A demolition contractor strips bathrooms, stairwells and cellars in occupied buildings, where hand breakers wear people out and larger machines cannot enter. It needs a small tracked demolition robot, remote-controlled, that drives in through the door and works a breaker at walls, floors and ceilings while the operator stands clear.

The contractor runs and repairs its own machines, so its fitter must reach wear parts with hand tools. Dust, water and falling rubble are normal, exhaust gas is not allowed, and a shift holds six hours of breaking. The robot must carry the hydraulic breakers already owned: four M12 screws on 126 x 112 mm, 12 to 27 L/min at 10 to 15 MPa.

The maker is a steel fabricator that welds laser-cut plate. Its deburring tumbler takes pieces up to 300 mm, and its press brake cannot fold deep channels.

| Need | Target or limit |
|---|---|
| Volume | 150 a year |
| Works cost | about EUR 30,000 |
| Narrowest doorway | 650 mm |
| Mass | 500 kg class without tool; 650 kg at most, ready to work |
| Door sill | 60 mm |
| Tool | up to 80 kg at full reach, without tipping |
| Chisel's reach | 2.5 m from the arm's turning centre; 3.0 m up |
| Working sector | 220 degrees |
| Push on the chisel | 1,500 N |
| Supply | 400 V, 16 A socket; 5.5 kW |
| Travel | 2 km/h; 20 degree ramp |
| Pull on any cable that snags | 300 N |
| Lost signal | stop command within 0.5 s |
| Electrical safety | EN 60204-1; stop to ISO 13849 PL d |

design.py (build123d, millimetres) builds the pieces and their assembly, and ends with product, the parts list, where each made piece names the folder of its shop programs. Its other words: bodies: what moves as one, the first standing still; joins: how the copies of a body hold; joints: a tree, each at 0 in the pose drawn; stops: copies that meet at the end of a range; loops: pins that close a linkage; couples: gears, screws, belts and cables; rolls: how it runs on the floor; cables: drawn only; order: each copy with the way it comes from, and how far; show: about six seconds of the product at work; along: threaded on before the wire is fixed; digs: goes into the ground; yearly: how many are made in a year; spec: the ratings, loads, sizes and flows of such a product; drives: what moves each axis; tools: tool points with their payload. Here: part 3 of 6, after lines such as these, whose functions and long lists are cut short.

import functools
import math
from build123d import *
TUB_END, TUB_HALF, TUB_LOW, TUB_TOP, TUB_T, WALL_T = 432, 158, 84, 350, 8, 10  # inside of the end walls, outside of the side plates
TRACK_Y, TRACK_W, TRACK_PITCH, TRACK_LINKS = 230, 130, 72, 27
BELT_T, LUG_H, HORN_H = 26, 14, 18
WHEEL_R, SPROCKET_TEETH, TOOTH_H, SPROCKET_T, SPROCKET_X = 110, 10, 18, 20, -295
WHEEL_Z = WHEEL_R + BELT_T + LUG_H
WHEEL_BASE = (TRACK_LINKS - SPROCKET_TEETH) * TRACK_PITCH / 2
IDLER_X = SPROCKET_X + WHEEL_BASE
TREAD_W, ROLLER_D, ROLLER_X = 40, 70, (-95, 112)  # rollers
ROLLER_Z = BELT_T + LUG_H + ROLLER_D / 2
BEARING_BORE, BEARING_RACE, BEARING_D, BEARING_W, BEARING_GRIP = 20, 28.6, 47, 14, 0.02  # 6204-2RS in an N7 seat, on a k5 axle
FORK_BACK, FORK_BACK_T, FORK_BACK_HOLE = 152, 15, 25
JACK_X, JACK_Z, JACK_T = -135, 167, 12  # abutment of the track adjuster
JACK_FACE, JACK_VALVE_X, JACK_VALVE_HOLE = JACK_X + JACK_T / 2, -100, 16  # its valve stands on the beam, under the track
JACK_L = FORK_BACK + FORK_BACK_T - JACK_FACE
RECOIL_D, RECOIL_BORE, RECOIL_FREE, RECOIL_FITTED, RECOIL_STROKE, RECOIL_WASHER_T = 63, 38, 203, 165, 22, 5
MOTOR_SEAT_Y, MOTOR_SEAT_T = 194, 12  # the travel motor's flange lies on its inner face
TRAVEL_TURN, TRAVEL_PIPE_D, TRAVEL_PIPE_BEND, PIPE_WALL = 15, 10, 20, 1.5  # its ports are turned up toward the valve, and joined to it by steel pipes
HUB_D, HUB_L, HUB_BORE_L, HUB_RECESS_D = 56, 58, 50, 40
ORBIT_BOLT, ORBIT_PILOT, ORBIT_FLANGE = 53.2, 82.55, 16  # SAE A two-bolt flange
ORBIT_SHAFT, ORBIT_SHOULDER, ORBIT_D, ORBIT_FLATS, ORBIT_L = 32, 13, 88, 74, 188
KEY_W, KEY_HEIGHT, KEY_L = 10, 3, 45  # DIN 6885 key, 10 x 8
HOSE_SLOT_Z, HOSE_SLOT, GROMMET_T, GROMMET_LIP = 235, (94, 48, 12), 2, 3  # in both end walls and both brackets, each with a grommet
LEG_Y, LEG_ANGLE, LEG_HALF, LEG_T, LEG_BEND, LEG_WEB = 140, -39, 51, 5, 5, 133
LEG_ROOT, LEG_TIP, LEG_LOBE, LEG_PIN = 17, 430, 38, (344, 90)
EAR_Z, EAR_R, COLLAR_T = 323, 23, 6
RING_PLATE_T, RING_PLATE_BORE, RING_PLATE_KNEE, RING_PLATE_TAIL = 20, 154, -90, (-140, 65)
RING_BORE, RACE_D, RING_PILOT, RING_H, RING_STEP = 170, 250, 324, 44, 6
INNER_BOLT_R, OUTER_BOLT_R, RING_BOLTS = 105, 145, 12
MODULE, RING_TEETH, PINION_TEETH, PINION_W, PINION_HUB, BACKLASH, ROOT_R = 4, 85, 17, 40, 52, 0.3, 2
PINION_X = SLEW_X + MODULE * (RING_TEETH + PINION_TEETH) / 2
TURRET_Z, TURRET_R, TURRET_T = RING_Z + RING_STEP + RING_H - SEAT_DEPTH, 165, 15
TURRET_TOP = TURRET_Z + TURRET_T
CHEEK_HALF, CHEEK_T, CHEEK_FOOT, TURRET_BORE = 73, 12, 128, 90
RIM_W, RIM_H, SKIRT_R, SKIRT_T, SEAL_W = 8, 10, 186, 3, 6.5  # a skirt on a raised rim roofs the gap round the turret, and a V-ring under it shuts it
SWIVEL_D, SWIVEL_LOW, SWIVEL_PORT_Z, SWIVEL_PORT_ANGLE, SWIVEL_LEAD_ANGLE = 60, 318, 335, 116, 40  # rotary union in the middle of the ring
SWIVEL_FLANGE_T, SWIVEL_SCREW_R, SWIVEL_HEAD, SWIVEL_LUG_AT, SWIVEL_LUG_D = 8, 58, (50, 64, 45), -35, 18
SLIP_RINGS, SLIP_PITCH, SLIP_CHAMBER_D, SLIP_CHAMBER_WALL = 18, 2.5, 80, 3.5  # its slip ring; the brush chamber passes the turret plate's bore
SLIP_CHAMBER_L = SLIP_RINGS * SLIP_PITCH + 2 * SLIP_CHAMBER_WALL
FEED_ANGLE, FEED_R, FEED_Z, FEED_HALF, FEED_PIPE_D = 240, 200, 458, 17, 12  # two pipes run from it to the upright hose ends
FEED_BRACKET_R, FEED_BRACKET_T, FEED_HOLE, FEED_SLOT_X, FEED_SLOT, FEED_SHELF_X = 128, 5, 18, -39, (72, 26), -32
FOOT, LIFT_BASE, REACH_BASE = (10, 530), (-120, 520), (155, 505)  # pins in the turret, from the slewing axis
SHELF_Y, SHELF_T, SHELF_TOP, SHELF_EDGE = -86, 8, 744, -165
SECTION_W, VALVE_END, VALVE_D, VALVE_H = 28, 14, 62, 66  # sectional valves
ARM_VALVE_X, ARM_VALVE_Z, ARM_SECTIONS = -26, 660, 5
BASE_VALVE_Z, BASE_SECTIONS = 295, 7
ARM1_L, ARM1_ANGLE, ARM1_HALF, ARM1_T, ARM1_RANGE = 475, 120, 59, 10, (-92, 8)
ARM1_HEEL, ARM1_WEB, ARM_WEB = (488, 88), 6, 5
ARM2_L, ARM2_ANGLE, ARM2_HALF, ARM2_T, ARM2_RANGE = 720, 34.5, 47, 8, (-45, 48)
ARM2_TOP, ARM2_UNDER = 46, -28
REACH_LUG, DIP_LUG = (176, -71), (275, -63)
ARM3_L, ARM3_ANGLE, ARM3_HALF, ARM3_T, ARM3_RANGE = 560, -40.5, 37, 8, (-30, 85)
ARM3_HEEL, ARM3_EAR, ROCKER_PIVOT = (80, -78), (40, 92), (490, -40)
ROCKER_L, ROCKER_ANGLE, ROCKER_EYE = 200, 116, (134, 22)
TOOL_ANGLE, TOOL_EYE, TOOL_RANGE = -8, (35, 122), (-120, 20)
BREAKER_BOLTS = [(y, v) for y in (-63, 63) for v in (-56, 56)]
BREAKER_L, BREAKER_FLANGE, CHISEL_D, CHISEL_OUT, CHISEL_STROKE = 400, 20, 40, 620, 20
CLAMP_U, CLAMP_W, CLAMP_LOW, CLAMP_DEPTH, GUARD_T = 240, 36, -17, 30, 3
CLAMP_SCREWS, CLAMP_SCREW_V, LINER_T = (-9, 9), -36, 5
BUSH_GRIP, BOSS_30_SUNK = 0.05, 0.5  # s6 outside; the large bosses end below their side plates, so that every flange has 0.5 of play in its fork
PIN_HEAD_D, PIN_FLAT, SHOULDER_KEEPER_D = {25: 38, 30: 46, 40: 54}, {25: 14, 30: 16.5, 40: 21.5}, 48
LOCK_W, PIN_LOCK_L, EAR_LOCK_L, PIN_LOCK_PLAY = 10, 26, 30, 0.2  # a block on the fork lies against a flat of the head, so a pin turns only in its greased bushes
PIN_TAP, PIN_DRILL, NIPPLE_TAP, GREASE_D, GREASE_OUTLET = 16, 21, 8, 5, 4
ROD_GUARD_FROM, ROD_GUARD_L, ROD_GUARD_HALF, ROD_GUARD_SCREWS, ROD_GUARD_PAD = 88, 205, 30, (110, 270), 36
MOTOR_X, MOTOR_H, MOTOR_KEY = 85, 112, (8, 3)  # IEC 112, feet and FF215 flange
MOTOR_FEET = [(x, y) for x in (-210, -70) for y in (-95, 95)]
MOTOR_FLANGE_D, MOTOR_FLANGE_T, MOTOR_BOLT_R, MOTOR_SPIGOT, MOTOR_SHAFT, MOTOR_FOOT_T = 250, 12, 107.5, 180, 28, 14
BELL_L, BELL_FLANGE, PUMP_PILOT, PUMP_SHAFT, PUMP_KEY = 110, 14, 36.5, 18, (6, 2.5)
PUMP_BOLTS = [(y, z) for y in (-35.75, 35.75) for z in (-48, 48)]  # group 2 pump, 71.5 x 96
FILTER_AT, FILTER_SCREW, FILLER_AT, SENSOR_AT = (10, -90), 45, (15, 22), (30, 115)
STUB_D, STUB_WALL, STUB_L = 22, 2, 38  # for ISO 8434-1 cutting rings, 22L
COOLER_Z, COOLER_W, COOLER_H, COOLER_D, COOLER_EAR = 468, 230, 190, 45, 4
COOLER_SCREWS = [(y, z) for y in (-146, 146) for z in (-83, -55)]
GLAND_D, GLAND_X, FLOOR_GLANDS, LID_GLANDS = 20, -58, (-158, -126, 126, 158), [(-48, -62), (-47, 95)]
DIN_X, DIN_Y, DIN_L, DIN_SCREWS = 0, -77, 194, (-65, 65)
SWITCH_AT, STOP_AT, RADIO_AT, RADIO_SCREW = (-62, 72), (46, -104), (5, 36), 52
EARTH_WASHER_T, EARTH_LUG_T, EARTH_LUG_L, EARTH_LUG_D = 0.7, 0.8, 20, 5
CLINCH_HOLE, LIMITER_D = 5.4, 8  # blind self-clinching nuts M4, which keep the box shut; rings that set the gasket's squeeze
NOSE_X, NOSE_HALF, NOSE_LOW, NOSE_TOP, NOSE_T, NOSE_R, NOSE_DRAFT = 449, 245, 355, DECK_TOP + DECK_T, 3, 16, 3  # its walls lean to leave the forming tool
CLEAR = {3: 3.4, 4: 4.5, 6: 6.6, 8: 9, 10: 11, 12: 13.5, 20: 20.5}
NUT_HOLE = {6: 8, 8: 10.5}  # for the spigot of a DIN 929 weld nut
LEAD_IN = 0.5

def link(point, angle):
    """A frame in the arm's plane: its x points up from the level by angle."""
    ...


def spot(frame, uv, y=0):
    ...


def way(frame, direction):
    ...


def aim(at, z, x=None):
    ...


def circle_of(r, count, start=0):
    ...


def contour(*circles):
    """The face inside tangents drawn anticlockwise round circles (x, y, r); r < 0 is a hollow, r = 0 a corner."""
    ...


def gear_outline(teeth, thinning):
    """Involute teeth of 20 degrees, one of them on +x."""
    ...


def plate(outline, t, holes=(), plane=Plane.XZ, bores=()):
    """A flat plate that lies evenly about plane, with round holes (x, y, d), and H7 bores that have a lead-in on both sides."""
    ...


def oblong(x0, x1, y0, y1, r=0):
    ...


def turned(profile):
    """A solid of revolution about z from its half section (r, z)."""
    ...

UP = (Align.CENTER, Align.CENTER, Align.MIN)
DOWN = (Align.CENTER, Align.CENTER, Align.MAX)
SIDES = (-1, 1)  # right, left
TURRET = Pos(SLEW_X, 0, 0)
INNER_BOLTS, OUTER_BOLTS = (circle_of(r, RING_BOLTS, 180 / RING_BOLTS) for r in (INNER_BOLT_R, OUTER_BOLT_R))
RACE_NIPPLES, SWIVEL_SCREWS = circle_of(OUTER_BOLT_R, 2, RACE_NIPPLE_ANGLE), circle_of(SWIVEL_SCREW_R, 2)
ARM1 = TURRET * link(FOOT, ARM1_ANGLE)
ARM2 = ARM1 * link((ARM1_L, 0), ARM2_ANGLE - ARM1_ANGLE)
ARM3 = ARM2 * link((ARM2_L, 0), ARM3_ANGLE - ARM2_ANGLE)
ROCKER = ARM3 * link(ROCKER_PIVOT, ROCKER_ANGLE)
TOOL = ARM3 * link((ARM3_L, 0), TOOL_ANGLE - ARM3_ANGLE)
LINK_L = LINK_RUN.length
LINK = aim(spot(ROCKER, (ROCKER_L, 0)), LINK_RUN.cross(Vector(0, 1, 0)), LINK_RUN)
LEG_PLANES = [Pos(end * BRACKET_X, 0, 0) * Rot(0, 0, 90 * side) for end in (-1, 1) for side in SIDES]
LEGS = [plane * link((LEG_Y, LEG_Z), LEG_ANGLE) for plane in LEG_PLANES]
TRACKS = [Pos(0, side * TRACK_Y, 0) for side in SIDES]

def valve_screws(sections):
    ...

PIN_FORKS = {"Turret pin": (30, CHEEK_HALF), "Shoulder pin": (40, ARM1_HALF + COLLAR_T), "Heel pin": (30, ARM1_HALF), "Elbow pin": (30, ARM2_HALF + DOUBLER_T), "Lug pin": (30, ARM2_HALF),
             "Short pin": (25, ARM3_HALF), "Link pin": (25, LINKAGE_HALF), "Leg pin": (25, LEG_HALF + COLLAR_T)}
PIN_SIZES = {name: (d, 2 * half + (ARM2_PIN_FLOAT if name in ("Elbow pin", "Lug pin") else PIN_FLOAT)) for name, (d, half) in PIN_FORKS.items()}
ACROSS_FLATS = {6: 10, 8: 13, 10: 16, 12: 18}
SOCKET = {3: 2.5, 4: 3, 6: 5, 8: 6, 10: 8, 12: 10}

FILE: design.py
def make_screw(name):
    """ISO 4762, 7380 or 4017, by its name in the standard."""
    standard, size = name.split(" M")
    d, length = map(int, size.split("x"))
    shank = [(0, -length), (d / 2 - 0.5, -length), (d / 2, 0.5 - length)]
    with BuildPart() as piece:
        if standard == "ISO4017":
            high = {8: 5.3, 10: 6.4, 12: 7.5}[d]
            add(turned([*shank, (d / 2, 0), (0, 0)]))
            with BuildSketch():
                RegularPolygon(ACROSS_FLATS[d] / 2, 6, major_radius=False)
            extrude(amount=high)
        else:
            if standard == "ISO4762":
                r, high = {3: 5.5, 4: 7, 6: 10, 8: 13, 10: 16, 12: 18}[d] / 2, d
                add(turned([*shank, (d / 2, 0), (r, 0), (r, 0.9 * d), (r - 0.1 * d, d), (0, d)]))
            else:
                r, high = {4: 7.6, 6: 10.5, 8: 14, 10: 17.5}[d] / 2, 0.55 * d
                with BuildSketch(Plane.XZ):
                    with BuildLine():
                        Polyline((0.4 * r, high), (0, high), *shank, (d / 2, 0), (r, 0), (r, 0.15 * high))
                        RadiusArc((r, 0.15 * high), (0.4 * r, high), -1.1 * r)
                    make_face()
                revolve(axis=Axis.Z)
            with BuildSketch(Plane.XY.offset(high)):
                RegularPolygon(SOCKET[d] * (0.5 if standard == "ISO4762" else 0.38), 6, major_radius=False)
            extrude(amount=-0.4 * d, mode=Mode.SUBTRACT)
    return piece.part


def hexagon(flats, z0, z1, bore=0):
    with BuildPart() as piece:
        with BuildSketch(Plane.XY.offset(z0)):
            RegularPolygon(flats / 2, 6, major_radius=False, rotation=30)
            if bore:
                Circle(bore / 2, mode=Mode.SUBTRACT)
        extrude(amount=z1 - z0)
    return piece.part


def tube(bore, d, z0, z1):
    return turned([(bore / 2, z0), (d / 2, z0), (d / 2, z1), (bore / 2, z1)])


NUT_H = {6: 5.2, 10: 8.4, 12: 10.8}
WELD_NUTS, NUT_SPIGOT = {6: (11, 5), 8: (14, 6.5)}, 0.8  # DIN 929: flats and height
CLINCH_SHANK, CLINCH_TAP, BULKHEAD_NUT = 0.9, 7, 8


def make_nut(d):
    return hexagon(ACROSS_FLATS[d], 0, NUT_H[d], d)


def make_lock_nut(d):
    """ISO 7040."""
    with BuildPart() as piece:
        add(make_nut(d))
        add(tube(d, ACROSS_FLATS[d] - 1, NUT_H[d], NUT_H[d] + 0.3 * d))
    return piece.part


def make_weld_nut(d):
    flats, high = WELD_NUTS[d]
    with BuildPart() as piece:
        add(hexagon(flats, 0, high, d))
        add(tube(d, NUT_HOLE[d] - 0.2, -NUT_SPIGOT, 0))
    return piece.part


def make_blind_nut():
    r = (CLINCH_HOLE + 0.09) / 2  # a press fit for the knurl and undercut that the sheet flows into
    return turned([(2, -CLINCH_SHANK), (r, -CLINCH_SHANK), (r, 0), (3.6, 0), (3.6, 4), (2.6, 5), (2.6, CLINCH_TAP + 2), (0, CLINCH_TAP + 2), (0, CLINCH_TAP), (2, CLINCH_TAP)])


def make_drain_cap():
    """Union nut, cutting ring and blanking cone."""
    with BuildPart() as piece:
        add(hexagon(36, -16, 4))
        Cylinder(STUB_D / 2, 16, align=DOWN, mode=Mode.SUBTRACT)
        add(hexagon(32, 4, 12))
    return piece.part


def make_grommet():
    """A lip lies on each side of the plate."""
    wide, high, r = HOSE_SLOT
    half = WALL_T / 2
    with BuildPart() as piece:
        for start, length, out, mode in ((-half, WALL_T, 0, Mode.ADD), (half, GROMMET_T, GROMMET_LIP, Mode.ADD), (-half, -GROMMET_T, GROMMET_LIP, Mode.ADD), (-WALL_T, 2 * WALL_T, -GROMMET_T, Mode.SUBTRACT)):
            with BuildSketch(Plane.YZ.offset(start)):
                RectangleRounded(wide + 2 * out, high + 2 * out, r + out)
            extrude(amount=length, mode=mode)
    return piece.part


def make_pipe_grommet():
    bore, r, face = FEED_PIPE_D / 2, FEED_HOLE / 2, FEED_BRACKET_T / 2
    half = [(bore, face + 3), (r, face + 3), (r + 1.5, face), (r, face)]
    return turned([*[(x, -z) for x, z in half], *reversed(half)])


def make_turret_seal():
    """V-ring: its body grips the rim, under the skirt, and its lip is bent against the covers."""
    top, lip = TURRET_TOP + RIM_H, NOSE_TOP - 0.2
    return turned([(TURRET_R + r, z) for r, z in ((-0.1, top), (-0.1, lip + 2), (SEAL_W - 1, lip), (SEAL_W, lip + 1), (2, lip + 2.5), (SEAL_W, lip + 3), (SEAL_W - 2, top))])


def make_bush(bore, seat, length, flange_d, flange_t):
    r, end = (seat + BUSH_GRIP) / 2, flange_t - length
    return turned([(bore / 2, flange_t), (bore / 2, end), (r - 0.5, end), (r, end + 1), (r, 0), (flange_d / 2, 0), (flange_d / 2, flange_t)])


def make_twin_clamp(size, *ways):
    """Two ribbed shells and their cover plate."""
    long, wide, high, pitch, screw_d = size
    with BuildPart() as piece:
        with BuildSketch():
            RectangleRounded(long, wide, 4)
            Circle(CLEAR[screw_d] / 2, mode=Mode.SUBTRACT)
        extrude(amount=high)
        for s, d in zip(SIDES, ways):
            with Locations(aim((long / 2, s * pitch / 2, high / 2), (1, 0, 0))):
                Hole(d / 2, long)
    return piece.part

def make_clamp_liner():
    outer, inner = (oblong(-ARM2_HALF - CLAMP_DEPTH + inset, -ARM2_HALF - inset, CLAMP_LOW + inset, ARM2_TOP - inset, 2 * LINER_T - inset) for inset in (0, LINER_T))
    return plate(outer - inner, CLAMP_W, plane=Plane.YZ)


def make_lifting_ring():
    """A saddle that is welded on, with its ring folded down; the welded face is z = 0."""
    with BuildPart() as piece:
        with BuildSketch(Plane.YZ):
            add(contour((-17, 0, 0), (17, 0, 0), (0, 9, 13)))
        extrude(amount=16, both=True)
        with Locations((0, -26, 9)):
            Torus(26, 6.5)
    return piece.part


def make_grease_nipple():
    with BuildPart() as piece:
        add(hexagon(7, 0, 3))
        Cylinder(3, 5, align=DOWN)
        with Locations((0, 0, 3)):
            Cone(0.8, 2.6, 1.5, align=DOWN, mode=Mode.SUBTRACT)
    return piece.part


def make_rubber_mount(d, high, thread, stud):
    """A stud on top, a tapped hole below."""
    with BuildPart() as piece:
        add(turned([(0, 0), (d / 2, 0), (d / 2, 2), (d / 2 - 1.5, high / 2), (d / 2, high - 2), (d / 2, high), (thread / 2, high), (thread / 2, high + stud), (0, high + stud)]))
        Cylinder(thread / 2, 1.5 * thread, align=UP, mode=Mode.SUBTRACT)
    return piece.part


POST_H, SLEEVE_L, STUD_L, MOUNT_STUD = NOSE_TOP - NOSE_T - TUB_TOP, 3.2, 10, 27


def make_cover_post():
    with BuildPart() as piece:
        add(hexagon(13, 0, POST_H))
        Cylinder(3, STUD_L, align=DOWN)
        with Locations((0, 0, POST_H)):
            Hole(3, 14)
    return piece.part


def make_cover_sleeve():
    """Compression limiter: the screw tightens on it, not on the plastic."""
    return turned([(3.2, 0), (3.9, 0), (3.9, SLEEVE_L), (8, SLEEVE_L), (8, SLEEVE_L + 1), (3.2, SLEEVE_L + 1)])


def make_hood_screw():
    with BuildPart() as piece:
        add(turned([(0, -STUD_L), (3, -STUD_L), (3, 0), (10, 0), (10, 2), (6, 9), (0, 9)]))
        with BuildSketch(Plane.XZ):
            add(contour((-5, 2, 0), (5, 2, 0), (17, 13, 5), (0, 19, -8), (-17, 13, 5)))
        extrude(amount=2.5, both=True)
    return piece.part


def make_earth_lug():
    """The wire is crimped into the barrel, which lies along x."""
    with BuildPart() as piece:
        with BuildSketch():
            Circle(5.5)
            Rectangle(EARTH_LUG_L - 4, EARTH_LUG_D - 1, align=(Align.MIN, Align.CENTER))
            Circle(CLEAR[6] / 2, mode=Mode.SUBTRACT)
        extrude(amount=EARTH_LUG_T)
        with Locations(aim((EARTH_LUG_L, 0, 0), (1, 0, 0))):
            Cylinder(EARTH_LUG_D / 2, 9, align=DOWN)
    return piece.part


def make_gland():
    with BuildPart() as piece:
        add(turned([(0, -8), (GLAND_D / 2, -8), (GLAND_D / 2, 0), (11.5, 0), (11.5, 19), (9, 24), (0, 24)]))
        add(hexagon(24, 0, 4))
        Hole(6.5)
    return piece.part


# Hydraulic fittings, ISO 8434-1: ports and nipples have fine threads of pitch 1.5.
PORT_DEPTH, STUD_END, FITTING_L, UNION_L, PIPE_SEAT, PIPE_GRIP, FEED_ELBOW_L = 14, 12, 14, 9, 12, 12, 20
HOSE_ENDS_BY_THREAD = {14: (17, 14, 40), 20: (24, 20, 62)}  # flats, ferrule and rigid length
SHORT_BANJO, LONG_BANJO, LARGE_BANJO = (14, 15, 14, 44), (14, 39, 14, 44), (16, 15, 20, 65)  # thread, height of the tail over the port, ferrule and rigid length


def nipple(d):
    with BuildPart() as piece:
        add(hexagon(17 if d < 16 else 22, 0, FITTING_L - UNION_L))
        Cylinder(d / 2, FITTING_L, align=UP)
    return piece.part


def make_hose_end(d):
    """Union nut and crimped ferrule; the origin is the cone's seat."""
    flats, ferrule, length = HOSE_ENDS_BY_THREAD[d]
    neck, start = ferrule / 2 - 3, length - 2 * ferrule
    with BuildPart() as piece:
        add(hexagon(flats, -UNION_L, 0, d))
        add(hexagon(flats, 0, 8))
        add(turned([(0, 8), (neck, 8), (neck, start), (ferrule / 2, start + 2), (ferrule / 2, length), (0, length)]))
    return piece.part


def make_banjo(d, rise, ferrule, length):
    """Hollow screw, and an eye whose crimped tail points along x; the origin is the port's face."""
    top = rise + ferrule / 2 + 1
    with BuildPart() as piece:
        add(turned([(0, -STUD_END), (d / 2, -STUD_END), (d / 2, 0), (ferrule / 2 + 3, 0), (ferrule / 2 + 3, top), (0, top)]))
        add(hexagon(17 if d < 16 else 22, top, top + 6))
        with Locations(aim((0, 0, rise), (1, 0, 0))):
            Cylinder(ferrule / 2, length, align=UP)
    return piece.part


def make_pipe_fitting(pipe, d, flats):
    """Stud, body and union nut with its cutting ring; the origin is the port's face."""
    with BuildPart() as piece:
        add(tube(0, d, -STUD_END, PIPE_SEAT))
        add(hexagon(flats, 0, 6))
        add(hexagon(flats, PIPE_SEAT - 3, PIPE_SEAT + PIPE_GRIP, pipe))
        Hole(pipe / 2 - PIPE_WALL)
    return piece.part


def make_feed_elbow():
    """The pipe comes from -x; the hose end stands on its upright nipple."""
    with BuildPart() as piece:
        Box(21, 21, 18)
        fillet(piece.edges().filter_by(Axis.Z), 4)
        Cylinder(10, FEED_ELBOW_L, align=UP)
        with Locations(aim((0, 0, 0), (-1, 0, 0), (0, 0, 1))):
            Cylinder(8, FEED_ELBOW_L, align=UP)
        add(aim((0, 0, 0), (-1, 0, 0), (0, 0, 1)) * hexagon(22, FEED_ELBOW_L - 3, FEED_ELBOW_L + PIPE_GRIP, FEED_PIPE_D))
    return piece.part


# ================================================================ bought units: tracks and drives
def track_point(s):
    """A frame on the track's inner face, s along its pitch line from the top of the sprocket; z points outward."""
    half_turn = SPROCKET_TEETH * TRACK_PITCH / 2
    run, s = divmod(s, WHEEL_BASE + half_turn)
    start, heading = ((SPROCKET_X, 0), (IDLER_X, 180))[int(run) % 2]
    return link((start, WHEEL_Z), heading) * Pos(min(s, WHEEL_BASE), 0, 0) * Rot(0, 180 * max(s - WHEEL_BASE, 0) / half_turn, 0) * Pos(0, 0, WHEEL_R)


def make_track():
    """Rubber track 130 x 72 x 27: a window for each tooth, two guide horns on each core, staggered lugs."""
    top = BELT_T + LUG_H
    lug = plate(contour((-12, BELT_T - 3, 0), (12, BELT_T - 3, 0), (8, top, 0), (-8, top, 0)), 50)
    horn = plate(contour((-6, -HORN_H, 0), (6, -HORN_H, 0), (12, 3, 0), (-12, 3, 0)), 12)
    window = plate(contour((-22, -4, 0), (22, -4, 0), (13, BELT_T + 1, 0), (-13, BELT_T + 1, 0)), SPROCKET_T + 4)
    with BuildPart() as piece:
        with BuildSketch(Plane.XZ):
            with Locations((SPROCKET_X + WHEEL_BASE / 2, WHEEL_Z)):
                SlotCenterToCenter(WHEEL_BASE, 2 * (WHEEL_R + BELT_T))
                SlotCenterToCenter(WHEEL_BASE, 2 * WHEEL_R, mode=Mode.SUBTRACT)
        extrude(amount=TRACK_W / 2, both=True)
        add([track_point((k + (2 + s) / 4) * TRACK_PITCH / 2) * Pos(0, s * (TRACK_W / 2 - 25), 0) * lug for k in range(2 * TRACK_LINKS) for s in SIDES])
        add([track_point((k + 0.5) * TRACK_PITCH) * Pos(0, s * (TREAD_W / 2 + 8), 0) * horn for k in range(TRACK_LINKS) for s in SIDES])
        add([track_point(k * TRACK_PITCH) * window for k in range(TRACK_LINKS)], mode=Mode.SUBTRACT)
    return piece.part


JACK_BARREL, JACK_R, JACK_TAP = 80, 22, 22
JACK_PORT, JACK_STEM = 10, 28


def make_track_adjuster():
    """Grease cylinder along z, with its port on +x, and the ram run out by 28; the ram carries the spring's seat and a guide rod, whose step ends the recoil."""
    seat, step = (JACK_L - FORK_BACK_T - gap for gap in (RECOIL_FITTED, RECOIL_STROKE))
    r, guide, tip = RECOIL_D / 2, RECOIL_BORE / 2 - 0.5, FORK_BACK_HOLE / 2 - 0.5
    with BuildPart() as piece:
        add(turned([(0, 0), (JACK_R, 0), (JACK_R, JACK_BARREL), (16, JACK_BARREL), (16, seat - 8), (r, seat - 8), (r, seat), (guide, seat), (guide, step), (tip, step),
                    (tip, JACK_L - 1), (tip - 1, JACK_L), (0, JACK_L)]))
        with Locations(aim((JACK_R, 0, JACK_VALVE_X - JACK_FACE), (1, 0, 0))):
            Hole(5, JACK_PORT + 2)
        Cylinder(6, JACK_TAP, align=UP, mode=Mode.SUBTRACT)
        with Locations((0, 0, JACK_L)):
            Hole(6, JACK_TAP)
    return piece.part


def make_adjuster_valve():
    """Spanner and grease gun reach its head from the side, between beam and track; the nipple points along x."""
    with BuildPart() as piece:
        add(turned([(0, -JACK_PORT), (5, -JACK_PORT), (5, 0), (7, 0), (7, JACK_STEM), (0, JACK_STEM)]))
        add(hexagon(17, JACK_STEM, JACK_STEM + 16))
        with Locations(aim((0, 0, JACK_STEM + 11), (1, 0, 0))):
            Cylinder(3.2, 18, align=UP)
    return piece.part


ORBIT_PORTS = [aim((ORBIT_FLATS / 2, s * 17, -138), (1, 0, 0), (0, 1, 0)) for s in SIDES]


def make_orbital_motor():
    """160 cm3, with its brake; the flange's face is the origin."""
    with BuildPart() as piece:
        with BuildSketch():
            add(contour((-ORBIT_BOLT, 0, 13), (0, 0, ORBIT_D / 2 + 2), (ORBIT_BOLT, 0, 13), (0, 0.001, ORBIT_D / 2 + 2)))
            with Locations(*[(s * ORBIT_BOLT, 0) for s in SIDES]):
                Circle(CLEAR[12] / 2, mode=Mode.SUBTRACT)
        extrude(amount=-ORBIT_FLANGE)
        add(turned([(0, 6), (ORBIT_PILOT / 2, 6), (ORBIT_PILOT / 2, 0), (38, 0), (38, -70), (ORBIT_D / 2, -82), (ORBIT_D / 2, 4 - ORBIT_L), (ORBIT_D / 2 - 4, -ORBIT_L), (0, -ORBIT_L)]))
        with Locations(*[(s * (ORBIT_FLATS / 2 + 5), 0, -ORBIT_FLANGE) for s in SIDES]):
            Box(10, ORBIT_D, ORBIT_L, align=DOWN, mode=Mode.SUBTRACT)
        add(turned([(0, 6), (20.05, 6), (20.05, -30), (25.1, -30), (25.1, -70.2), (0, -70.2)]), mode=Mode.SUBTRACT)
        with Locations(*ORBIT_PORTS):
            Hole(7, PORT_DEPTH)
    return piece.part


def make_orbital_shaft():
    end = ORBIT_SHOULDER + HUB_BORE_L - 0.5
    with BuildPart() as piece:
        add(turned([(0, -70.1), (25, -70.1), (25, -30.1), (20, -30.1), (20, ORBIT_SHOULDER), (ORBIT_SHAFT / 2, ORBIT_SHOULDER), (ORBIT_SHAFT / 2, end - 1), (ORBIT_SHAFT / 2 - 1, end), (0, end)]))
        with BuildSketch(Plane.YZ):
            with Locations((0, ORBIT_SHOULDER + HUB_BORE_L / 2 - 1)):
                SlotOverall(KEY_L, KEY_W - 0.02, rotation=90)
        extrude(amount=ORBIT_SHAFT / 2 + KEY_HEIGHT)
        with Locations((0, 0, end)):
            Hole(4, 18)
    return piece.part


def make_inner_race():
    with BuildPart() as piece:
        add(turned([(RING_BORE / 2 + LEAD_IN, 0), (RACE_D / 2, 0), (RACE_D / 2, RING_H), (RING_BORE / 2, RING_H), (RING_BORE / 2, LEAD_IN)]))
        with Locations((0, 0, (RING_H + RING_STEP) / 2)):
            Torus(RACE_D / 2, 8)  # the row of balls
        with Locations(*[(x, y, RING_H) for x, y in INNER_BOLTS]):
            CounterBoreHole(CLEAR[10] / 2, 9, 11, RING_H)
    return piece.part


def make_outer_race():
    with BuildPart() as piece:
        with BuildSketch():
            add(gear_outline(RING_TEETH, 0))
        extrude(amount=RING_H - 12)
        add(turned([(0, 0), (RING_PILOT / 2, 0), (RING_PILOT / 2, RING_H - LEAD_IN), (RING_PILOT / 2 - LEAD_IN, RING_H), (0, RING_H)]))
        Hole(RACE_D / 2 + 0.1)
        with Locations((0, 0, (RING_H - RING_STEP) / 2)):
            Torus(RACE_D / 2, 8.1, mode=Mode.SUBTRACT)
        with Locations(*[(x, y, RING_H) for x, y in OUTER_BOLTS]):
            Hole(5, 26)
        for x, y in RACE_NIPPLES:  # grease ways from the top face to the balls
            with Locations((x, y, RING_H)):
                Hole(GREASE_D / 2, (RING_H + RING_STEP) / 2 + GREASE_OUTLET)
            with Locations(aim((x, y, (RING_H - RING_STEP) / 2), (-x, -y, 0))):
                Cylinder(GREASE_OUTLET / 2, OUTER_BOLT_R - RACE_D / 2, align=UP, mode=Mode.SUBTRACT)
    return piece.part


def radial(angle, r, z, side=0):
    """A frame whose z points away from the slewing axis, and whose y is level."""
    return Rot(0, 0, angle) * aim((r, side, z), (1, 0, 0), (0, 0, 1))


SWIVEL_PORTS = [radial(s * SWIVEL_PORT_ANGLE, SWIVEL_D / 2 - 3, SWIVEL_PORT_Z) for s in SIDES]
SWIVEL_OUTLETS = [radial(FEED_ANGLE, SWIVEL_HEAD[0] / 2, FEED_Z, s * FEED_HALF) for s in SIDES]
SWIVEL_SOCKETS = [radial(SWIVEL_LEAD_ANGLE, SWIVEL_D / 2, SWIVEL_PORT_Z), radial(FEED_ANGLE - 90, SWIVEL_HEAD[1] / 2, FEED_Z)]


def swivel_shank(play):
    low = SWIVEL_LOW + 6
    return turned([(0, low - play), (23 + play, low - play), (23 + play, low + 30 + play), (20 + play, low + 30 + play), (20 + play, TURRET_TOP), (0, TURRET_TOP)])


def make_swivel_housing():
    """Hangs on the spindle, so that it follows the ring's run-out; only its lug keeps it from turning. The slip ring's brushes lie in a chamber above the oil seals."""
    top = TURRET_TOP - 4
    with BuildPart() as piece:
        add(tube(0, SWIVEL_D, SWIVEL_LOW, top))
        add(tube(0, SLIP_CHAMBER_D, top - SLIP_CHAMBER_L, top))
        with Locations((SWIVEL_LUG_AT, 0, TUB_TOP)):
            Cylinder(SWIVEL_LUG_D / 2, RING_PLATE_T, align=UP)
        add([at * nipple(20) for at in SWIVEL_PORTS])
        add(swivel_shank(0.05), mode=Mode.SUBTRACT)
    return piece.part


def make_swivel_spindle():
    """Its flange shuts the turret plate's bore."""
    with BuildPart() as piece:
        add(swivel_shank(0))
        with BuildSketch(Plane.XY.offset(TURRET_TOP)):
            Circle(TURRET_BORE / 2 + 6)
            SlotCenterToCenter(2 * SWIVEL_SCREW_R, 24)
            with Locations(*SWIVEL_SCREWS):
                Circle(CLEAR[8] / 2, mode=Mode.SUBTRACT)
        extrude(amount=SWIVEL_FLANGE_T)
        with BuildSketch(Plane.XY.offset(TURRET_TOP)):
            RectangleRounded(*SWIVEL_HEAD[:2], 3, rotation=FEED_ANGLE)
        extrude(amount=SWIVEL_HEAD[2])
        with Locations(*SWIVEL_OUTLETS):
            Cylinder(8, PORT_DEPTH, align=DOWN, mode=Mode.SUBTRACT)
    return piece.part


# ================================================================ bought units: cylinders and breaker
PISTON_L = 20


def eye_r(eye):
    return eye[0] / 2 + 10


def cylinder_ports(size, side=0):
    """Where the two hoses enter the load-holding valve, which lies on the barrel's +x side: from the eye, or from one side."""
    x, z = size[0] / 2 + 15, eye_r(size[4]) + sum(size[6:])
    return [aim((x, side * 18, z + 19 + s * 9), (0, side, 0)) if side else aim((x, s * 9, z), (0, 0, -1)) for s in SIDES]


def make_barrel(size, guard=False):
    """The eye is the origin; the rod comes out along z."""
    bore, rod, closed, stroke, eye, rod_eye, neck, valve = size
    r, floor, mouth = bore / 2 + 5, eye_r(eye) + neck, closed - eye_r(rod_eye) - 5
    gland = floor + PISTON_L + stroke
    with BuildPart() as piece:
        add(turned([(0, 8), (eye_r(eye) - 6, 8), (r, floor), (r, mouth - 3), (r - 3, mouth), (rod / 2 + 0.05, mouth), (rod / 2 + 0.05, gland), (bore / 2, gland), (bore / 2, floor), (0, floor)]))
        Cylinder(eye_r(eye), eye[1], rotation=(90, 0, 0))
        Cylinder(eye[0] / 2, eye[1], rotation=(90, 0, 0), mode=Mode.SUBTRACT)
        with Locations((r - 4, 0, floor + valve)):
            Box(22, 36, 38, align=(Align.MIN, Align.CENTER, Align.MIN))
        with Locations((r + 2, 0, floor + valve + 34)):  # feed pipe to the rod side
            Cylinder(4, gland - floor - valve - 30, align=UP)
        if guard:
            with Locations(*[aim((r - 3, 0, z), (1, 0, 0)) for z in ROD_GUARD_SCREWS]):
                Cylinder(8, ROD_GUARD_PAD - r + 3, align=UP)
            with Locations(*[aim((ROD_GUARD_PAD, 0, z), (1, 0, 0)) for z in ROD_GUARD_SCREWS]):
                Hole(3, 10)
    return piece.part


def make_rod(size):
    """The eye is the origin; the piston lies down z."""
    bore, rod, closed, stroke, base_eye, eye, neck, _ = size
    end = eye_r(base_eye) + neck - closed
    with BuildPart() as piece:
        add(turned([(0, 0), (0, end), (bore / 2 - 0.05, end), (bore / 2 - 0.05, end + PISTON_L), (rod / 2, end + PISTON_L), (rod / 2, 0)]))
        Cylinder(eye_r(eye), eye[1], rotation=(90, 0, 0))
        Cylinder(eye[0] / 2, eye[1], rotation=(90, 0, 0), mode=Mode.SUBTRACT)
    return piece.part


BREAKER_SECTIONS = [(BREAKER_FLANGE, 104, 122), (110, 104, 122), (165, 94, 100), (272, 94, 100), (286, 104, 108), (BREAKER_L - 22, 104, 108), (BREAKER_L, 82, 86)]
BREAKER_PORTS = [(-68, -4, 62), (-68, -4, 94)]
CHISEL_IN, CHISEL_COLLAR, CHISEL_FLAT = 170, 12, 15


def make_breaker():
    """One-piece body: flange, back head with the accumulator's cover, waist, and front head with the tool retainer. z is the line of the blow."""
    collar = BREAKER_L - 90
    with BuildPart() as piece:
        with BuildSketch():
            RectangleRounded(152, 140, 12)
            with Locations(*BREAKER_BOLTS):
                Circle(CLEAR[12] / 2, mode=Mode.SUBTRACT)
        extrude(amount=BREAKER_FLANGE)
        for z, w, h in BREAKER_SECTIONS:
            with BuildSketch(Plane.XY.offset(z)):
                RectangleRounded(w, h, 14)
        loft(ruled=True)
        with BuildSketch(Plane.XZ):  # accumulator
            with Locations((0, 72)):
                Circle(40)
        extrude(amount=-71)
        with Locations(*[aim((x, 71, 72 + z), (0, 1, 0)) for x, z in circle_of(30, 8)]):  # the cover's sunk screws
            CounterBoreHole(2.5, 6, 1.5, 5)
        with BuildSketch(Plane.YZ):  # port block
            with Locations((-28, 78)):
                RectangleRounded(28, 66, 6)
        extrude(amount=-82)
        with Locations(*[aim((-82, -28, z), (-1, 0, 0)) for *_, z in BREAKER_PORTS]):  # plugs of its cross drillings
            CounterBoreHole(3, 8, 1.5, 6)
        with Locations(*[aim((x, y - 10, z), (0, 1, 0)) for x, y, z in BREAKER_PORTS]):
            add(hexagon(22, 0, 10))
        with BuildSketch(Plane.YZ):  # retainer pin
            with Locations((12, BREAKER_L - 66)):
                Circle(15)
        extrude(amount=57, both=True)
        with BuildSketch(Plane.YZ):  # its lock pin, and the pad for the rating plate
            with Locations((-34, BREAKER_L - 66)):
                Circle(6)
        extrude(amount=56, both=True)
        with BuildSketch(Plane.YZ):
            with Locations((0, 220)):
                RectangleRounded(62, 84, 6)
        extrude(amount=50, both=True)
        bore = CHISEL_D / 2 + 0.05
        add(turned([(0, BREAKER_L - CHISEL_IN), (bore, BREAKER_L - CHISEL_IN), (bore, collar), (bore + 5, collar), (bore + 5, collar + CHISEL_COLLAR + CHISEL_STROKE),
                    (bore, collar + CHISEL_COLLAR + CHISEL_STROKE), (bore, BREAKER_L), (0, BREAKER_L)]), mode=Mode.SUBTRACT)
        with Locations((CHISEL_FLAT + 0.1, 0, BREAKER_L - CHISEL_IN)):  # keeps the chisel from turning
            Box(10, CHISEL_D, 60, align=(Align.MIN, Align.CENTER, Align.MIN))
    return piece.part


def make_chisel():
    """Long moil point; the origin is at the breaker's nose."""
    r = CHISEL_D / 2
    with BuildPart() as piece:
        add(turned([(0, 1 - CHISEL_IN), (r, 1 - CHISEL_IN), (r, -90), (r + 4, -90), (r + 4, CHISEL_COLLAR - 90), (r, CHISEL_COLLAR - 90), (r, 270), (12, 350), (10, CHISEL_OUT - 45),
                    (1, CHISEL_OUT), (0, CHISEL_OUT)]))
        with Locations((CHISEL_FLAT, 0, -CHISEL_IN)):
            Box(10, CHISEL_D, 70, align=(Align.MIN, Align.CENTER, Align.MIN), mode=Mode.SUBTRACT)
    return piece.part


COUPLING_L, COUPLING_TAIL = 104, 25


def make_quick_coupling():
    """Flat-face coupling, ISO 16028 size 10, with its M20 x 1.5 bulkhead thread."""
    with BuildPart() as piece:
        add(turned([(0, -COUPLING_TAIL), (10, -COUPLING_TAIL), (10, 0), (12, 0), (12, 24), (15, 26), (15, 62), (10, 64), (10, COUPLING_L), (0, COUPLING_L)]))
        add(hexagon(27, 0, 12))
        add(hexagon(24, 70, 84))
    return piece.part


# ================================================================ bought units: power pack
MOTOR_L, TERMINAL_X, TERMINAL_TOP = 320, -144, 148
MOTOR_BOLTS = circle_of(MOTOR_BOLT_R, 4, 45)
ALONG_X = aim((0, 0, 0), (1, 0, 0), (0, 1, 0))


def make_motor():
    """The flange's face is the origin; the shaft points along x."""
    with BuildPart() as piece:
        add(ALONG_X * turned([(0, -MOTOR_L), (92, -MOTOR_L), (108, 16 - MOTOR_L), (108, -240), (94, -240), (94, -32), (80, -MOTOR_FLANGE_T), (MOTOR_FLANGE_D / 2, -MOTOR_FLANGE_T),
                              (MOTOR_FLANGE_D / 2, 0), (MOTOR_SPIGOT / 2 - 0.02, 0), (MOTOR_SPIGOT / 2 - 0.02, 4), (0, 4)]))
        with BuildSketch(Plane.YZ.offset(-240)):
            with PolarLocations(99, 24, 7.5):
                Rectangle(16, 4)
        extrude(amount=200)
        with BuildSketch(Plane.YZ.offset(-230)):
            for s in SIDES:
                Polygon((s * 113, -MOTOR_H), (s * 113, MOTOR_FOOT_T - MOTOR_H), (s * 78, MOTOR_FOOT_T - MOTOR_H), (s * 62, -66), (s * 50, -76), (s * 68, -MOTOR_H), align=None)
        extrude(amount=180)
        with BuildSketch(Plane.XY.offset(85)):
            with Locations((TERMINAL_X, 0)):
                RectangleRounded(96, 104, 10)
        extrude(amount=TERMINAL_TOP - 85)
        with Locations(*[aim((x, y, -MOTOR_H), (0, 0, -1)) for x, y in MOTOR_FEET]):
            Hole(12 / 2, MOTOR_FOOT_T)
        with Locations(*[aim((0, y, z), (1, 0, 0)) for y, z in MOTOR_BOLTS]):
            Hole(14.5 / 2, MOTOR_FLANGE_T)
        add(ALONG_X * turned([(0, -260.1), (15.05, -260.1), (15.05, -210.1), (52.4, -210.1), (52.4, -59.9), (15.05, -59.9), (15.05, 4), (0, 4)]), mode=Mode.SUBTRACT)
    return piece.part


def keyed_shaft(profile, d, key, key_at, key_l):
    """A turned shaft along x with a parallel key on top."""
    with BuildPart() as piece:
        add(ALONG_X * turned(profile))
        with BuildSketch():
            with Locations((key_at, 0)):
                SlotOverall(key_l, key[0] - 0.02)
        extrude(amount=d / 2 + key[1])
    return piece.part


def make_motor_rotor():
    r = MOTOR_SHAFT / 2
    return keyed_shaft([(0, -260), (15, -260), (15, -210), (52, -210), (52, -60), (15, -60), (15, 0), (r, 0), (r, 60), (0, 60)], MOTOR_SHAFT, MOTOR_KEY, 31, 50)


def make_pump_shaft():
    r = PUMP_SHAFT / 2
    return keyed_shaft([(0, -46), (r, -46), (r, -14), (11, -14), (11, 26), (18, 26), (18, 54), (11, 54), (11, 70), (0, 70)], PUMP_SHAFT, PUMP_KEY, -30, 25)


def make_jaw_coupling():
    with BuildPart() as piece:
        add(ALONG_X * turned([(MOTOR_SHAFT / 2, 24), (32, 24), (32, 52), (30, 52), (30, 68), (32, 68), (32, 96), (PUMP_SHAFT / 2, 96), (PUMP_SHAFT / 2, 60), (MOTOR_SHAFT / 2, 60)]))
        for x0, x1, d, (wide, high) in ((24, 60, MOTOR_SHAFT, MOTOR_KEY), (60, 96, PUMP_SHAFT, PUMP_KEY)):
            with Locations((x0, 0, 0)):
                Box(x1 - x0, wide, d / 2 + high + 0.2, align=(Align.MIN, Align.CENTER, Align.MIN), mode=Mode.SUBTRACT)
    return piece.part


def make_bell_housing():
    with BuildPart() as piece:
        add(ALONG_X * turned([(MOTOR_SPIGOT / 2, 0), (MOTOR_FLANGE_D / 2, 0), (MOTOR_FLANGE_D / 2, BELL_FLANGE), (94, BELL_FLANGE), (72, BELL_L), (PUMP_PILOT / 2, BELL_L), (PUMP_PILOT / 2, BELL_L - 13),
                              (68, BELL_L - 13), (MOTOR_SPIGOT / 2 - 3, 6), (MOTOR_SPIGOT / 2, 6)]))
        with Locations(*[aim((BELL_FLANGE, y, z), (1, 0, 0)) for y, z in MOTOR_BOLTS]):
            Hole(CLEAR[12] / 2, BELL_FLANGE)
        with Locations(*[aim((BELL_L, y, z), (1, 0, 0)) for y, z in PUMP_BOLTS]):
            Hole(4, 13)
    return piece.part


PUMP_PORTS = [((62, s * 70, 0), Vector(-0.8, s * 0.1, 0.6).normalized()) for s in SIDES]  # suction on the right, pressure on the left
ELBOW_L = 36


def make_pump():
    with BuildPart() as piece:
        with BuildSketch(Plane.YZ):
            RectangleRounded(90, 116, 10)
            with Locations(*PUMP_BOLTS):
                Circle(CLEAR[8] / 2, mode=Mode.SUBTRACT)
        extrude(amount=18)
        with BuildSketch(Plane.YZ):
            RectangleRounded(84, 84, 30)
        extrude(amount=96)
        add(ALONG_X * tube(0, PUMP_PILOT - 0.04, -5, 0))
        with BuildSketch(Plane.XZ):
            with Locations((PUMP_PORTS[0][0][0], 0)):
                Circle(19)
        extrude(amount=86, both=True)
        with Locations(*[aim(at, out) for at, out in PUMP_PORTS]):
            Cylinder(13, ELBOW_L, align=UP)
        add(ALONG_X * turned([(0, -5), (11.05, -5), (11.05, 25.9), (18.1, 25.9), (18.1, 54.1), (11.05, 54.1), (11.05, 70.1), (0, 70.1)]), mode=Mode.SUBTRACT)
    return piece.part


VALVE_ROWS, SUPPLY_HALF, COIL_H = (18, 47), 17, 40


def section_at(sections, k):
    return (k - (sections - 1) / 2) * SECTION_W


def work_ports(sections):
    """For each section, a frame on the port in each row."""
    return [[aim((section_at(sections, k), y, -VALVE_H / 2), (0, 0, -1), (0, 1, 0)) for y in VALVE_ROWS] for k in range(sections)]


def supply_ports(sections):
    """The arm valve has pressure and tank; the chassis valve has pump, the turret's return, the turret's pressure, and tank."""
    end = sections * SECTION_W / 2 + VALVE_END
    if sections == ARM_SECTIONS:
        return [aim((end, VALVE_D / 2 + s * SUPPLY_HALF, -16), (1, 0, 0), (0, 0, 1)) for s in SIDES]
    return [aim((s * (end - 26), VALVE_D, t * SUPPLY_HALF), (0, 1, 0), (-1, 0, 0)) for s in SIDES for t in SIDES]


def valve_ports(sections):
    """(frame, thread) of the tapped ports, and of those that carry a nipple."""
    work, supply = [at for pair in work_ports(sections) for at in pair], supply_ports(sections)
    if sections == ARM_SECTIONS:
        return [(at, 16) for at in supply], [*[(at, 20) for at in work[:2]], *[(at, 14) for at in work[2:]]]
    return [*[(at, 14) for at in work], (supply[3], 16)], [(at, 20) for at in supply[:3]]


def coil_socket(sections, end):
    return (end * (sections * SECTION_W / 2 + 4), sum(VALVE_ROWS) / 2, VALVE_H / 2 + COIL_H - 7), (end, 0, 0)


def make_valve(sections):
    """A stack of proportional sections along x, on its back at y = 0: two coils above and two work ports below each."""
    with BuildPart() as piece:
        with Locations((0, VALVE_D / 2, 0)):
            Box(sections * SECTION_W + 2 * VALVE_END, VALVE_D, VALVE_H)
        with Locations(*[(section_at(sections, k - 0.5), VALVE_D, 0) for k in range(1, sections) if sections == ARM_SECTIONS or 1 < k < sections - 1]):
            Box(1.5, 3, VALVE_H, mode=Mode.SUBTRACT)
        ports = [(section_at(sections, k), y) for k in range(sections) for y in VALVE_ROWS]
        with Locations(*[(x, y, VALVE_H / 2) for x, y in ports]):
            Cylinder(13, COIL_H - 8, align=UP)
            Box(12, 16, COIL_H, align=UP)
        with Locations((0, sum(VALVE_ROWS) / 2, VALVE_H / 2 + COIL_H)):  # wiring rail that joins the coils
            Box(sections * SECTION_W + 8, 16, 14, align=DOWN)
        tapped, nipples = valve_ports(sections)
        add([at * tube(0, d, -PORT_DEPTH, 0) for at, d in tapped], mode=Mode.SUBTRACT)
        add([at * nipple(d) for at, d in nipples])
        with Locations(*[aim((x, VALVE_D, 0), (0, 1, 0)) for x in valve_screws(sections)]):
            Hole(CLEAR[8] / 2, VALVE_D)
    return piece.part


COOLER_PORTS = [(COOLER_D + 16, s * 98, -s * 78) for s in SIDES]  # outlet at the top right, inlet at the bottom left
FAN_R, FAN_DEPTH = 86, 46


def make_cooler():
    """Core, side brackets and fan; its back is the origin. The fan draws through the hood's hatch and blows out through the grille, so its warm air never reaches the motor."""
    with BuildPart() as piece:
        with Locations((COOLER_D / 2, 0, 0)):
            Box(COOLER_D, COOLER_W, COOLER_H)
        with BuildSketch(Plane.YZ):
            with GridLocations(1, 10, 1, 15):
                Rectangle(150, 6)
        extrude(amount=COOLER_D, mode=Mode.SUBTRACT)
        with BuildSketch(Plane.YZ):
            for s in SIDES:
                with Locations((s * (COOLER_W / 2 + 22), -68)):
                    Rectangle(44, 54)
            with Locations(*COOLER_SCREWS):
                Circle(CLEAR[8] / 2, mode=Mode.SUBTRACT)
        extrude(amount=COOLER_EAR)
        with BuildSketch(Plane.YZ.offset(COOLER_D)):
            Circle(FAN_R + 4)
            Circle(FAN_R, mode=Mode.SUBTRACT)
            Circle(34)
            with PolarLocations(60, 7):
                Rectangle(56, 8)
        extrude(amount=FAN_DEPTH)
        with Locations(*[aim((COOLER_D, y, z), (1, 0, 0)) for _, y, z in COOLER_PORTS]):
            add(hexagon(24, 0, 16))
    return piece.part


FILTER_PORT = (0, -50, 26)


def make_return_filter():
    with BuildPart() as piece:
        add(turned([(0, -150), (26, -150), (29.5, -140), (29.5, 0), (35, 0), (35, 42), (28, 50), (0, 50)]))
        with BuildSketch():
            SlotCenterToCenter(2 * FILTER_SCREW, 20)
            with Locations(*[(s * FILTER_SCREW, 0) for s in SIDES]):
                Circle(CLEAR[6] / 2, mode=Mode.SUBTRACT)
        extrude(amount=8)
        with Locations(aim(FILTER_PORT, (0, 1, 0))):
            add(hexagon(24, 0, 20))
    return piece.part


def make_filler_cap():
    return turned([(0, -12), (12, -12), (12, 0), (17, 0), (17, 12), (24, 14), (24, 36), (18, 42), (0, 42)])


SENSOR_TOP = 34


def make_oil_sensor():
    with BuildPart() as piece:
        add(turned([(0, -130), (9, -130), (9, -105), (4, -105), (4, -10), (10, -10), (10, 0), (8, 0), (8, SENSOR_TOP), (0, SENSOR_TOP)]))
        add(hexagon(27, 0, 10))
    return piece.part


LAMP_D, LAMP_DEPTH, LAMP_TAP = 72, 48, 14


def make_work_lamp():
    return turned([(0, LAMP_TAP), (4, LAMP_TAP), (4, 0), (20, 0), (LAMP_D / 2, 26), (LAMP_D / 2, LAMP_DEPTH), (LAMP_D / 2 - 4, LAMP_DEPTH), (LAMP_D / 2 - 5, LAMP_DEPTH - 3), (0, LAMP_DEPTH - 3)])


# ================================================================ bought units: electrics
DIN_H = 7.5
DIN_UNITS = {"Motor breaker": (-152, 45, 88, 72), "Contactor": (-106, 45, 78, 68), "Phase monitor": (-73, 18, 88, 62), "Power supply": (-12, 63, 125, 113.5)}  # y, width, length, height


def make_din_rail():
    """EN 60715 top hat, 35 x 7.5."""
    with BuildPart() as piece:
        with BuildSketch(Plane.XZ):
            half = [(13.5, 0), (13.5, DIN_H - 1), (17.5, DIN_H - 1), (17.5, DIN_H), (12.5, DIN_H), (12.5, 1)]
            Polygon(*half, *[(-x, z) for x, z in reversed(half)], align=None)
        extrude(amount=DIN_L / 2, both=True)
        with Locations(*[(0, y, 1) for y in DIN_SCREWS]):
            Hole(CLEAR[4] / 2, 1)
    return piece.part


def make_din_unit(name):
    """Its foot snaps over the rail's edges; the terminals lie on its two shoulders."""
    _, width, length, high = DIN_UNITS[name]
    half = [(17.6, 0), (17.6, -1.1), (17, -1.1), (17.6, -4), (length / 2, -4), (length / 2, high - 22), (22, high - 22), (22, high)]
    with BuildPart() as piece:
        with BuildSketch(Plane.XZ):
            Polygon(*half, *[(-x, z) for x, z in reversed(half)], align=None)
        extrude(amount=width / 2, both=True)
    return piece.part


def make_stop_button():
    return turned([(0, -16), (11, -16), (11, 0), (15, 0), (15, 14), (10, 16), (10, 24), (20, 26), (20, 34), (14, 41), (0, 43)])


def make_switch_knob():
    with BuildPart() as piece:
        add(turned([(0, -16), (11, -16), (11, 0), (16, 0), (16, 8), (0, 8)]))
        Box(10, 32, 20, align=UP)
    return piece.part


def make_contact_block(depth):
    with BuildPart() as piece:
        Box(34, 34, depth, align=DOWN)
        Hole(11, 16)
    return piece.part


RADIO_H, ANTENNA_H = 26, 84


def make_radio():
    with BuildPart() as piece:
        with BuildSketch():
            RectangleRounded(68, 88, 8)
        extrude(amount=RADIO_H)
        with BuildSketch():
            SlotCenterToCenter(2 * RADIO_SCREW, 16, rotation=90)
            with Locations(*[(0, s * RADIO_SCREW) for s in SIDES]):
                Circle(CLEAR[4] / 2, mode=Mode.SUBTRACT)
        extrude(amount=3)
        with Locations((22, -30, 0)):
            Cone(6, 2.5, ANTENNA_H - 14, align=UP)
    return piece.part


PLUG_L = 135

def make_mains_plug():
    """IEC 60309, 16 A, five poles; the cable enters at the origin."""
    with BuildPart() as piece:
        add(turned([(0, 0), (11, 0), (16, 22), (25, 40), (27, 92), (31, 94), (31, 100), (28, 100), (28, PLUG_L), (25, PLUG_L), (25, 100), (0, 100)]))
        with Locations(*[(x, y, 100) for x, y in circle_of(13.25, 5)]):
            Cylinder(2.5, 30, align=UP)
        Cylinder(6.6, 20, align=UP, mode=Mode.SUBTRACT)
    return piece.part


def make_tether_plug():
    """M16 circular plug for the control box; the cable enters at the origin."""
    return turned([(0, 12), (3.1, 12), (3.1, 0), (5, 0), (8, 16), (8, 44), (10, 44), (10, 58), (0, 58)])


# ================================================================ where pins, bushes and cylinders sit
def across(frame, uv, y=0):
    """At (u, v) of a link's frame, with z along the pivot toward the frame's +y."""
    return frame * aim((uv[0], y, uv[1]), (0, 1, 0), (1, 0, 0))


def stretch(base, eye, side):
    """Frames of a cylinder's barrel and rod between two pins; its valve lies on the side that side x (line of the rod) points to."""
    run = eye - base
    return aim(base, run, Vector(side).cross(run)), aim(eye, run, Vector(side).cross(run))


CORNERS = ["rear right", "rear left", "front right", "front left"]
LEG_CYLINDERS = [stretch(spot(plane, (LEG_Y, EAR_Z)), spot(leg, LEG_PIN), way(plane, (0, 1, 0))) for plane, leg in zip(LEG_PLANES, LEGS)]
LIFT = stretch(spot(ARM1, ARM1_HEEL), spot(TURRET, LIFT_BASE), (0, 1, 0))
REACH = stretch(spot(TURRET, REACH_BASE), spot(ARM2, REACH_LUG), (0, 1, 0))
DIP = stretch(spot(ARM2, DIP_LUG), spot(ARM3, ARM3_HEEL), (0, 1, 0))
TILT = stretch(spot(ARM3, ARM3_EAR), spot(ROCKER, ROCKER_EYE), (0, -1, 0))


def from_outside(k, at):
    """On an outrigger pin's axis, with z pointing at the chassis and x down."""
    return aim(at, (1 if k < 2 else -1, 0, 0), (0, 0, -1))


def inward(frame, uv, angle):
    """On an arm pin's axis, with z pointing to the right and x turned by angle from the link's own."""
    return frame * link(uv, angle) * aim((0, 0, 0), (0, -1, 0), (1, 0, 0))


OUTER_COLLARS = (1, 4, 6, 7)

# Every pin: its kind, the body that holds it, a frame at its middle whose z runs from head to keeper and whose x points at the lock, and the copy that carries the lock.
PINS = {
    "shoulder": ("Shoulder pin", "arm 1", inward(ARM1, (ARM1_L, 0), 180), "Shoulder collar-2"),
    "foot": ("Turret pin", "turret", inward(TURRET, FOOT, -90), "Turret cheek-2"),
    "lift rod": ("Turret pin", "turret", inward(TURRET, LIFT_BASE, 0), "Turret cheek-2"),
    "reach base": ("Turret pin", "turret", inward(TURRET, REACH_BASE, 180), "Turret cheek-2"),
    "lift base": ("Heel pin", "arm 1", inward(ARM1, ARM1_HEEL, -120), "First arm side-2"),
    "elbow": ("Elbow pin", "arm 2", inward(ARM2, (ARM2_L, 0), 180), "Elbow doubler-2"),
    "reach rod": ("Lug pin", "arm 2", inward(ARM2, REACH_LUG, 60), "Second arm side-2"),
    "dip base": ("Lug pin", "arm 2", inward(ARM2, DIP_LUG, 180), "Second arm side-2"),
    "dip rod": ("Short pin", "arm 3", inward(ARM3, ARM3_HEEL, 75), "Third arm side-2"),
    "tilt base": ("Short pin", "arm 3", inward(ARM3, ARM3_EAR, -75), "Third arm side-2"),
    "rocker": ("Link pin", "rocker", inward(ROCKER, (0, 0), 40), "Rocker-2"),
    "tilt rod": ("Link pin", "rocker", inward(ROCKER, ROCKER_EYE, 150), "Rocker-2"),
    "link top": ("Link pin", "rocker", inward(ROCKER, (ROCKER_L, 0), 160), "Rocker-2"),
    "wrist": ("Link pin", "tool", inward(TOOL, (0, 0), 45), "Holder cheek-2"),
    "link end": ("Link pin", "tool", inward(TOOL, TOOL_EYE, -90), "Holder cheek-2"),
    **{f"{c} toe": ("Link pin", f"{c} leg", from_outside(k, LEG_CYLINDERS[k][1].position), f"Leg-{k + 1}") for k, c in enumerate(CORNERS)},
    **{f"{c} pivot": ("Leg pin", f"{c} leg", from_outside(k, LEGS[k].position), f"Leg collar-{OUTER_COLLARS[k]}") for k, c in enumerate(CORNERS)},
    **{f"{c} ear": ("Short pin", "chassis", from_outside(k, LEG_CYLINDERS[k][0].position), f"Bracket plate-{k // 2 + 1}") for k, c in enumerate(CORNERS)},
}
FLIP = Rot(180, 0, 0)
PIN_HEADS = [(kind, frame * Pos(0, 0, -PIN_FORKS[kind][1])) for kind, _, frame, _ in PINS.values()]
PIN_ENDS = [head * Pos(0, 0, PIN_SIZES[kind][1]) for kind, head in PIN_HEADS]
PIN_LOCKS = [head * Pos(PIN_FLAT[PIN_FORKS[kind][0]] + PIN_LOCK_PLAY, 0, 0) for kind, head in PIN_HEADS]
FIRST_EAR = len(PINS) - len(CORNERS)

BIG_BOSSES = [(across(section, (0, 0)), half - BOSS_30_SUNK) for section, half in ((ARM1, ARM1_HALF), (ARM2, ARM2_HALF), (ARM3, ARM3_HALF))]
LINK_BOSSES = [across(ARM3, ROCKER_PIVOT), across(ARM3, (ARM3_L, 0)), across(LINK, (0, 0)), across(LINK, (LINK_L, 0))]
LEG_BOSSES = [across(leg, (0, 0)) for leg in LEGS]
SMALL_BOSSES = [*[(b, ARM3_HALF) for b in LINK_BOSSES], *[(b, LEG_HALF - LEG_T - 2) for b in LEG_BOSSES]]


def both_ends(frames):
    """For each (frame, half length): the two end faces, with z pointing out."""
    return [frame * turn * Pos(0, 0, half) for frame, half in frames for turn in (FLIP, Pos())]


ROLLERS = [across(track, (x, ROLLER_Z)) for track in TRACKS for x in ROLLER_X]
IDLERS = [across(track, (IDLER_X, WHEEL_Z)) for track in TRACKS]
BEARINGS = both_ends([(wheel, TREAD_W / 2 - BEARING_W) for wheel in ROLLERS + IDLERS])
ADJUSTERS = [track * aim((JACK_FACE, 0, JACK_Z), (1, 0, 0), (0, 0, 1)) for track in TRACKS]
ADJUSTER_VALVES = [track * aim((JACK_VALVE_X, 0, JACK_Z + JACK_R), (0, 0, 1), (0, s, 0)) for track, s in zip(TRACKS, SIDES)]
ORBITS = [*[aim((SPROCKET_X, s * MOTOR_SEAT_Y, WHEEL_Z), (0, s, 0), Vector(-1, 0, 0).rotate(Axis.Y, TRAVEL_TURN)) for s in SIDES], aim((PINION_X, 0, TUB_TOP), (0, 0, 1), (0, 1, 0))]
SHAFTS = [*ORBITS[:2], Pos(PINION_X, 0, TUB_TOP)]
HUBS = [shaft * Pos(0, 0, ORBIT_SHOULDER) for shaft in SHAFTS]
SHAFT_ENDS = [hub * Pos(0, 0, HUB_BORE_L) for hub in HUBS]
ARM_VALVE = TURRET * Pos(ARM_VALVE_X, SHELF_Y - SHELF_T, ARM_VALVE_Z) * Rot(0, 0, 180)
BASE_VALVE = Pos(-TUB_END, 0, BASE_VALVE_Z) * Rot(0, 0, -90)
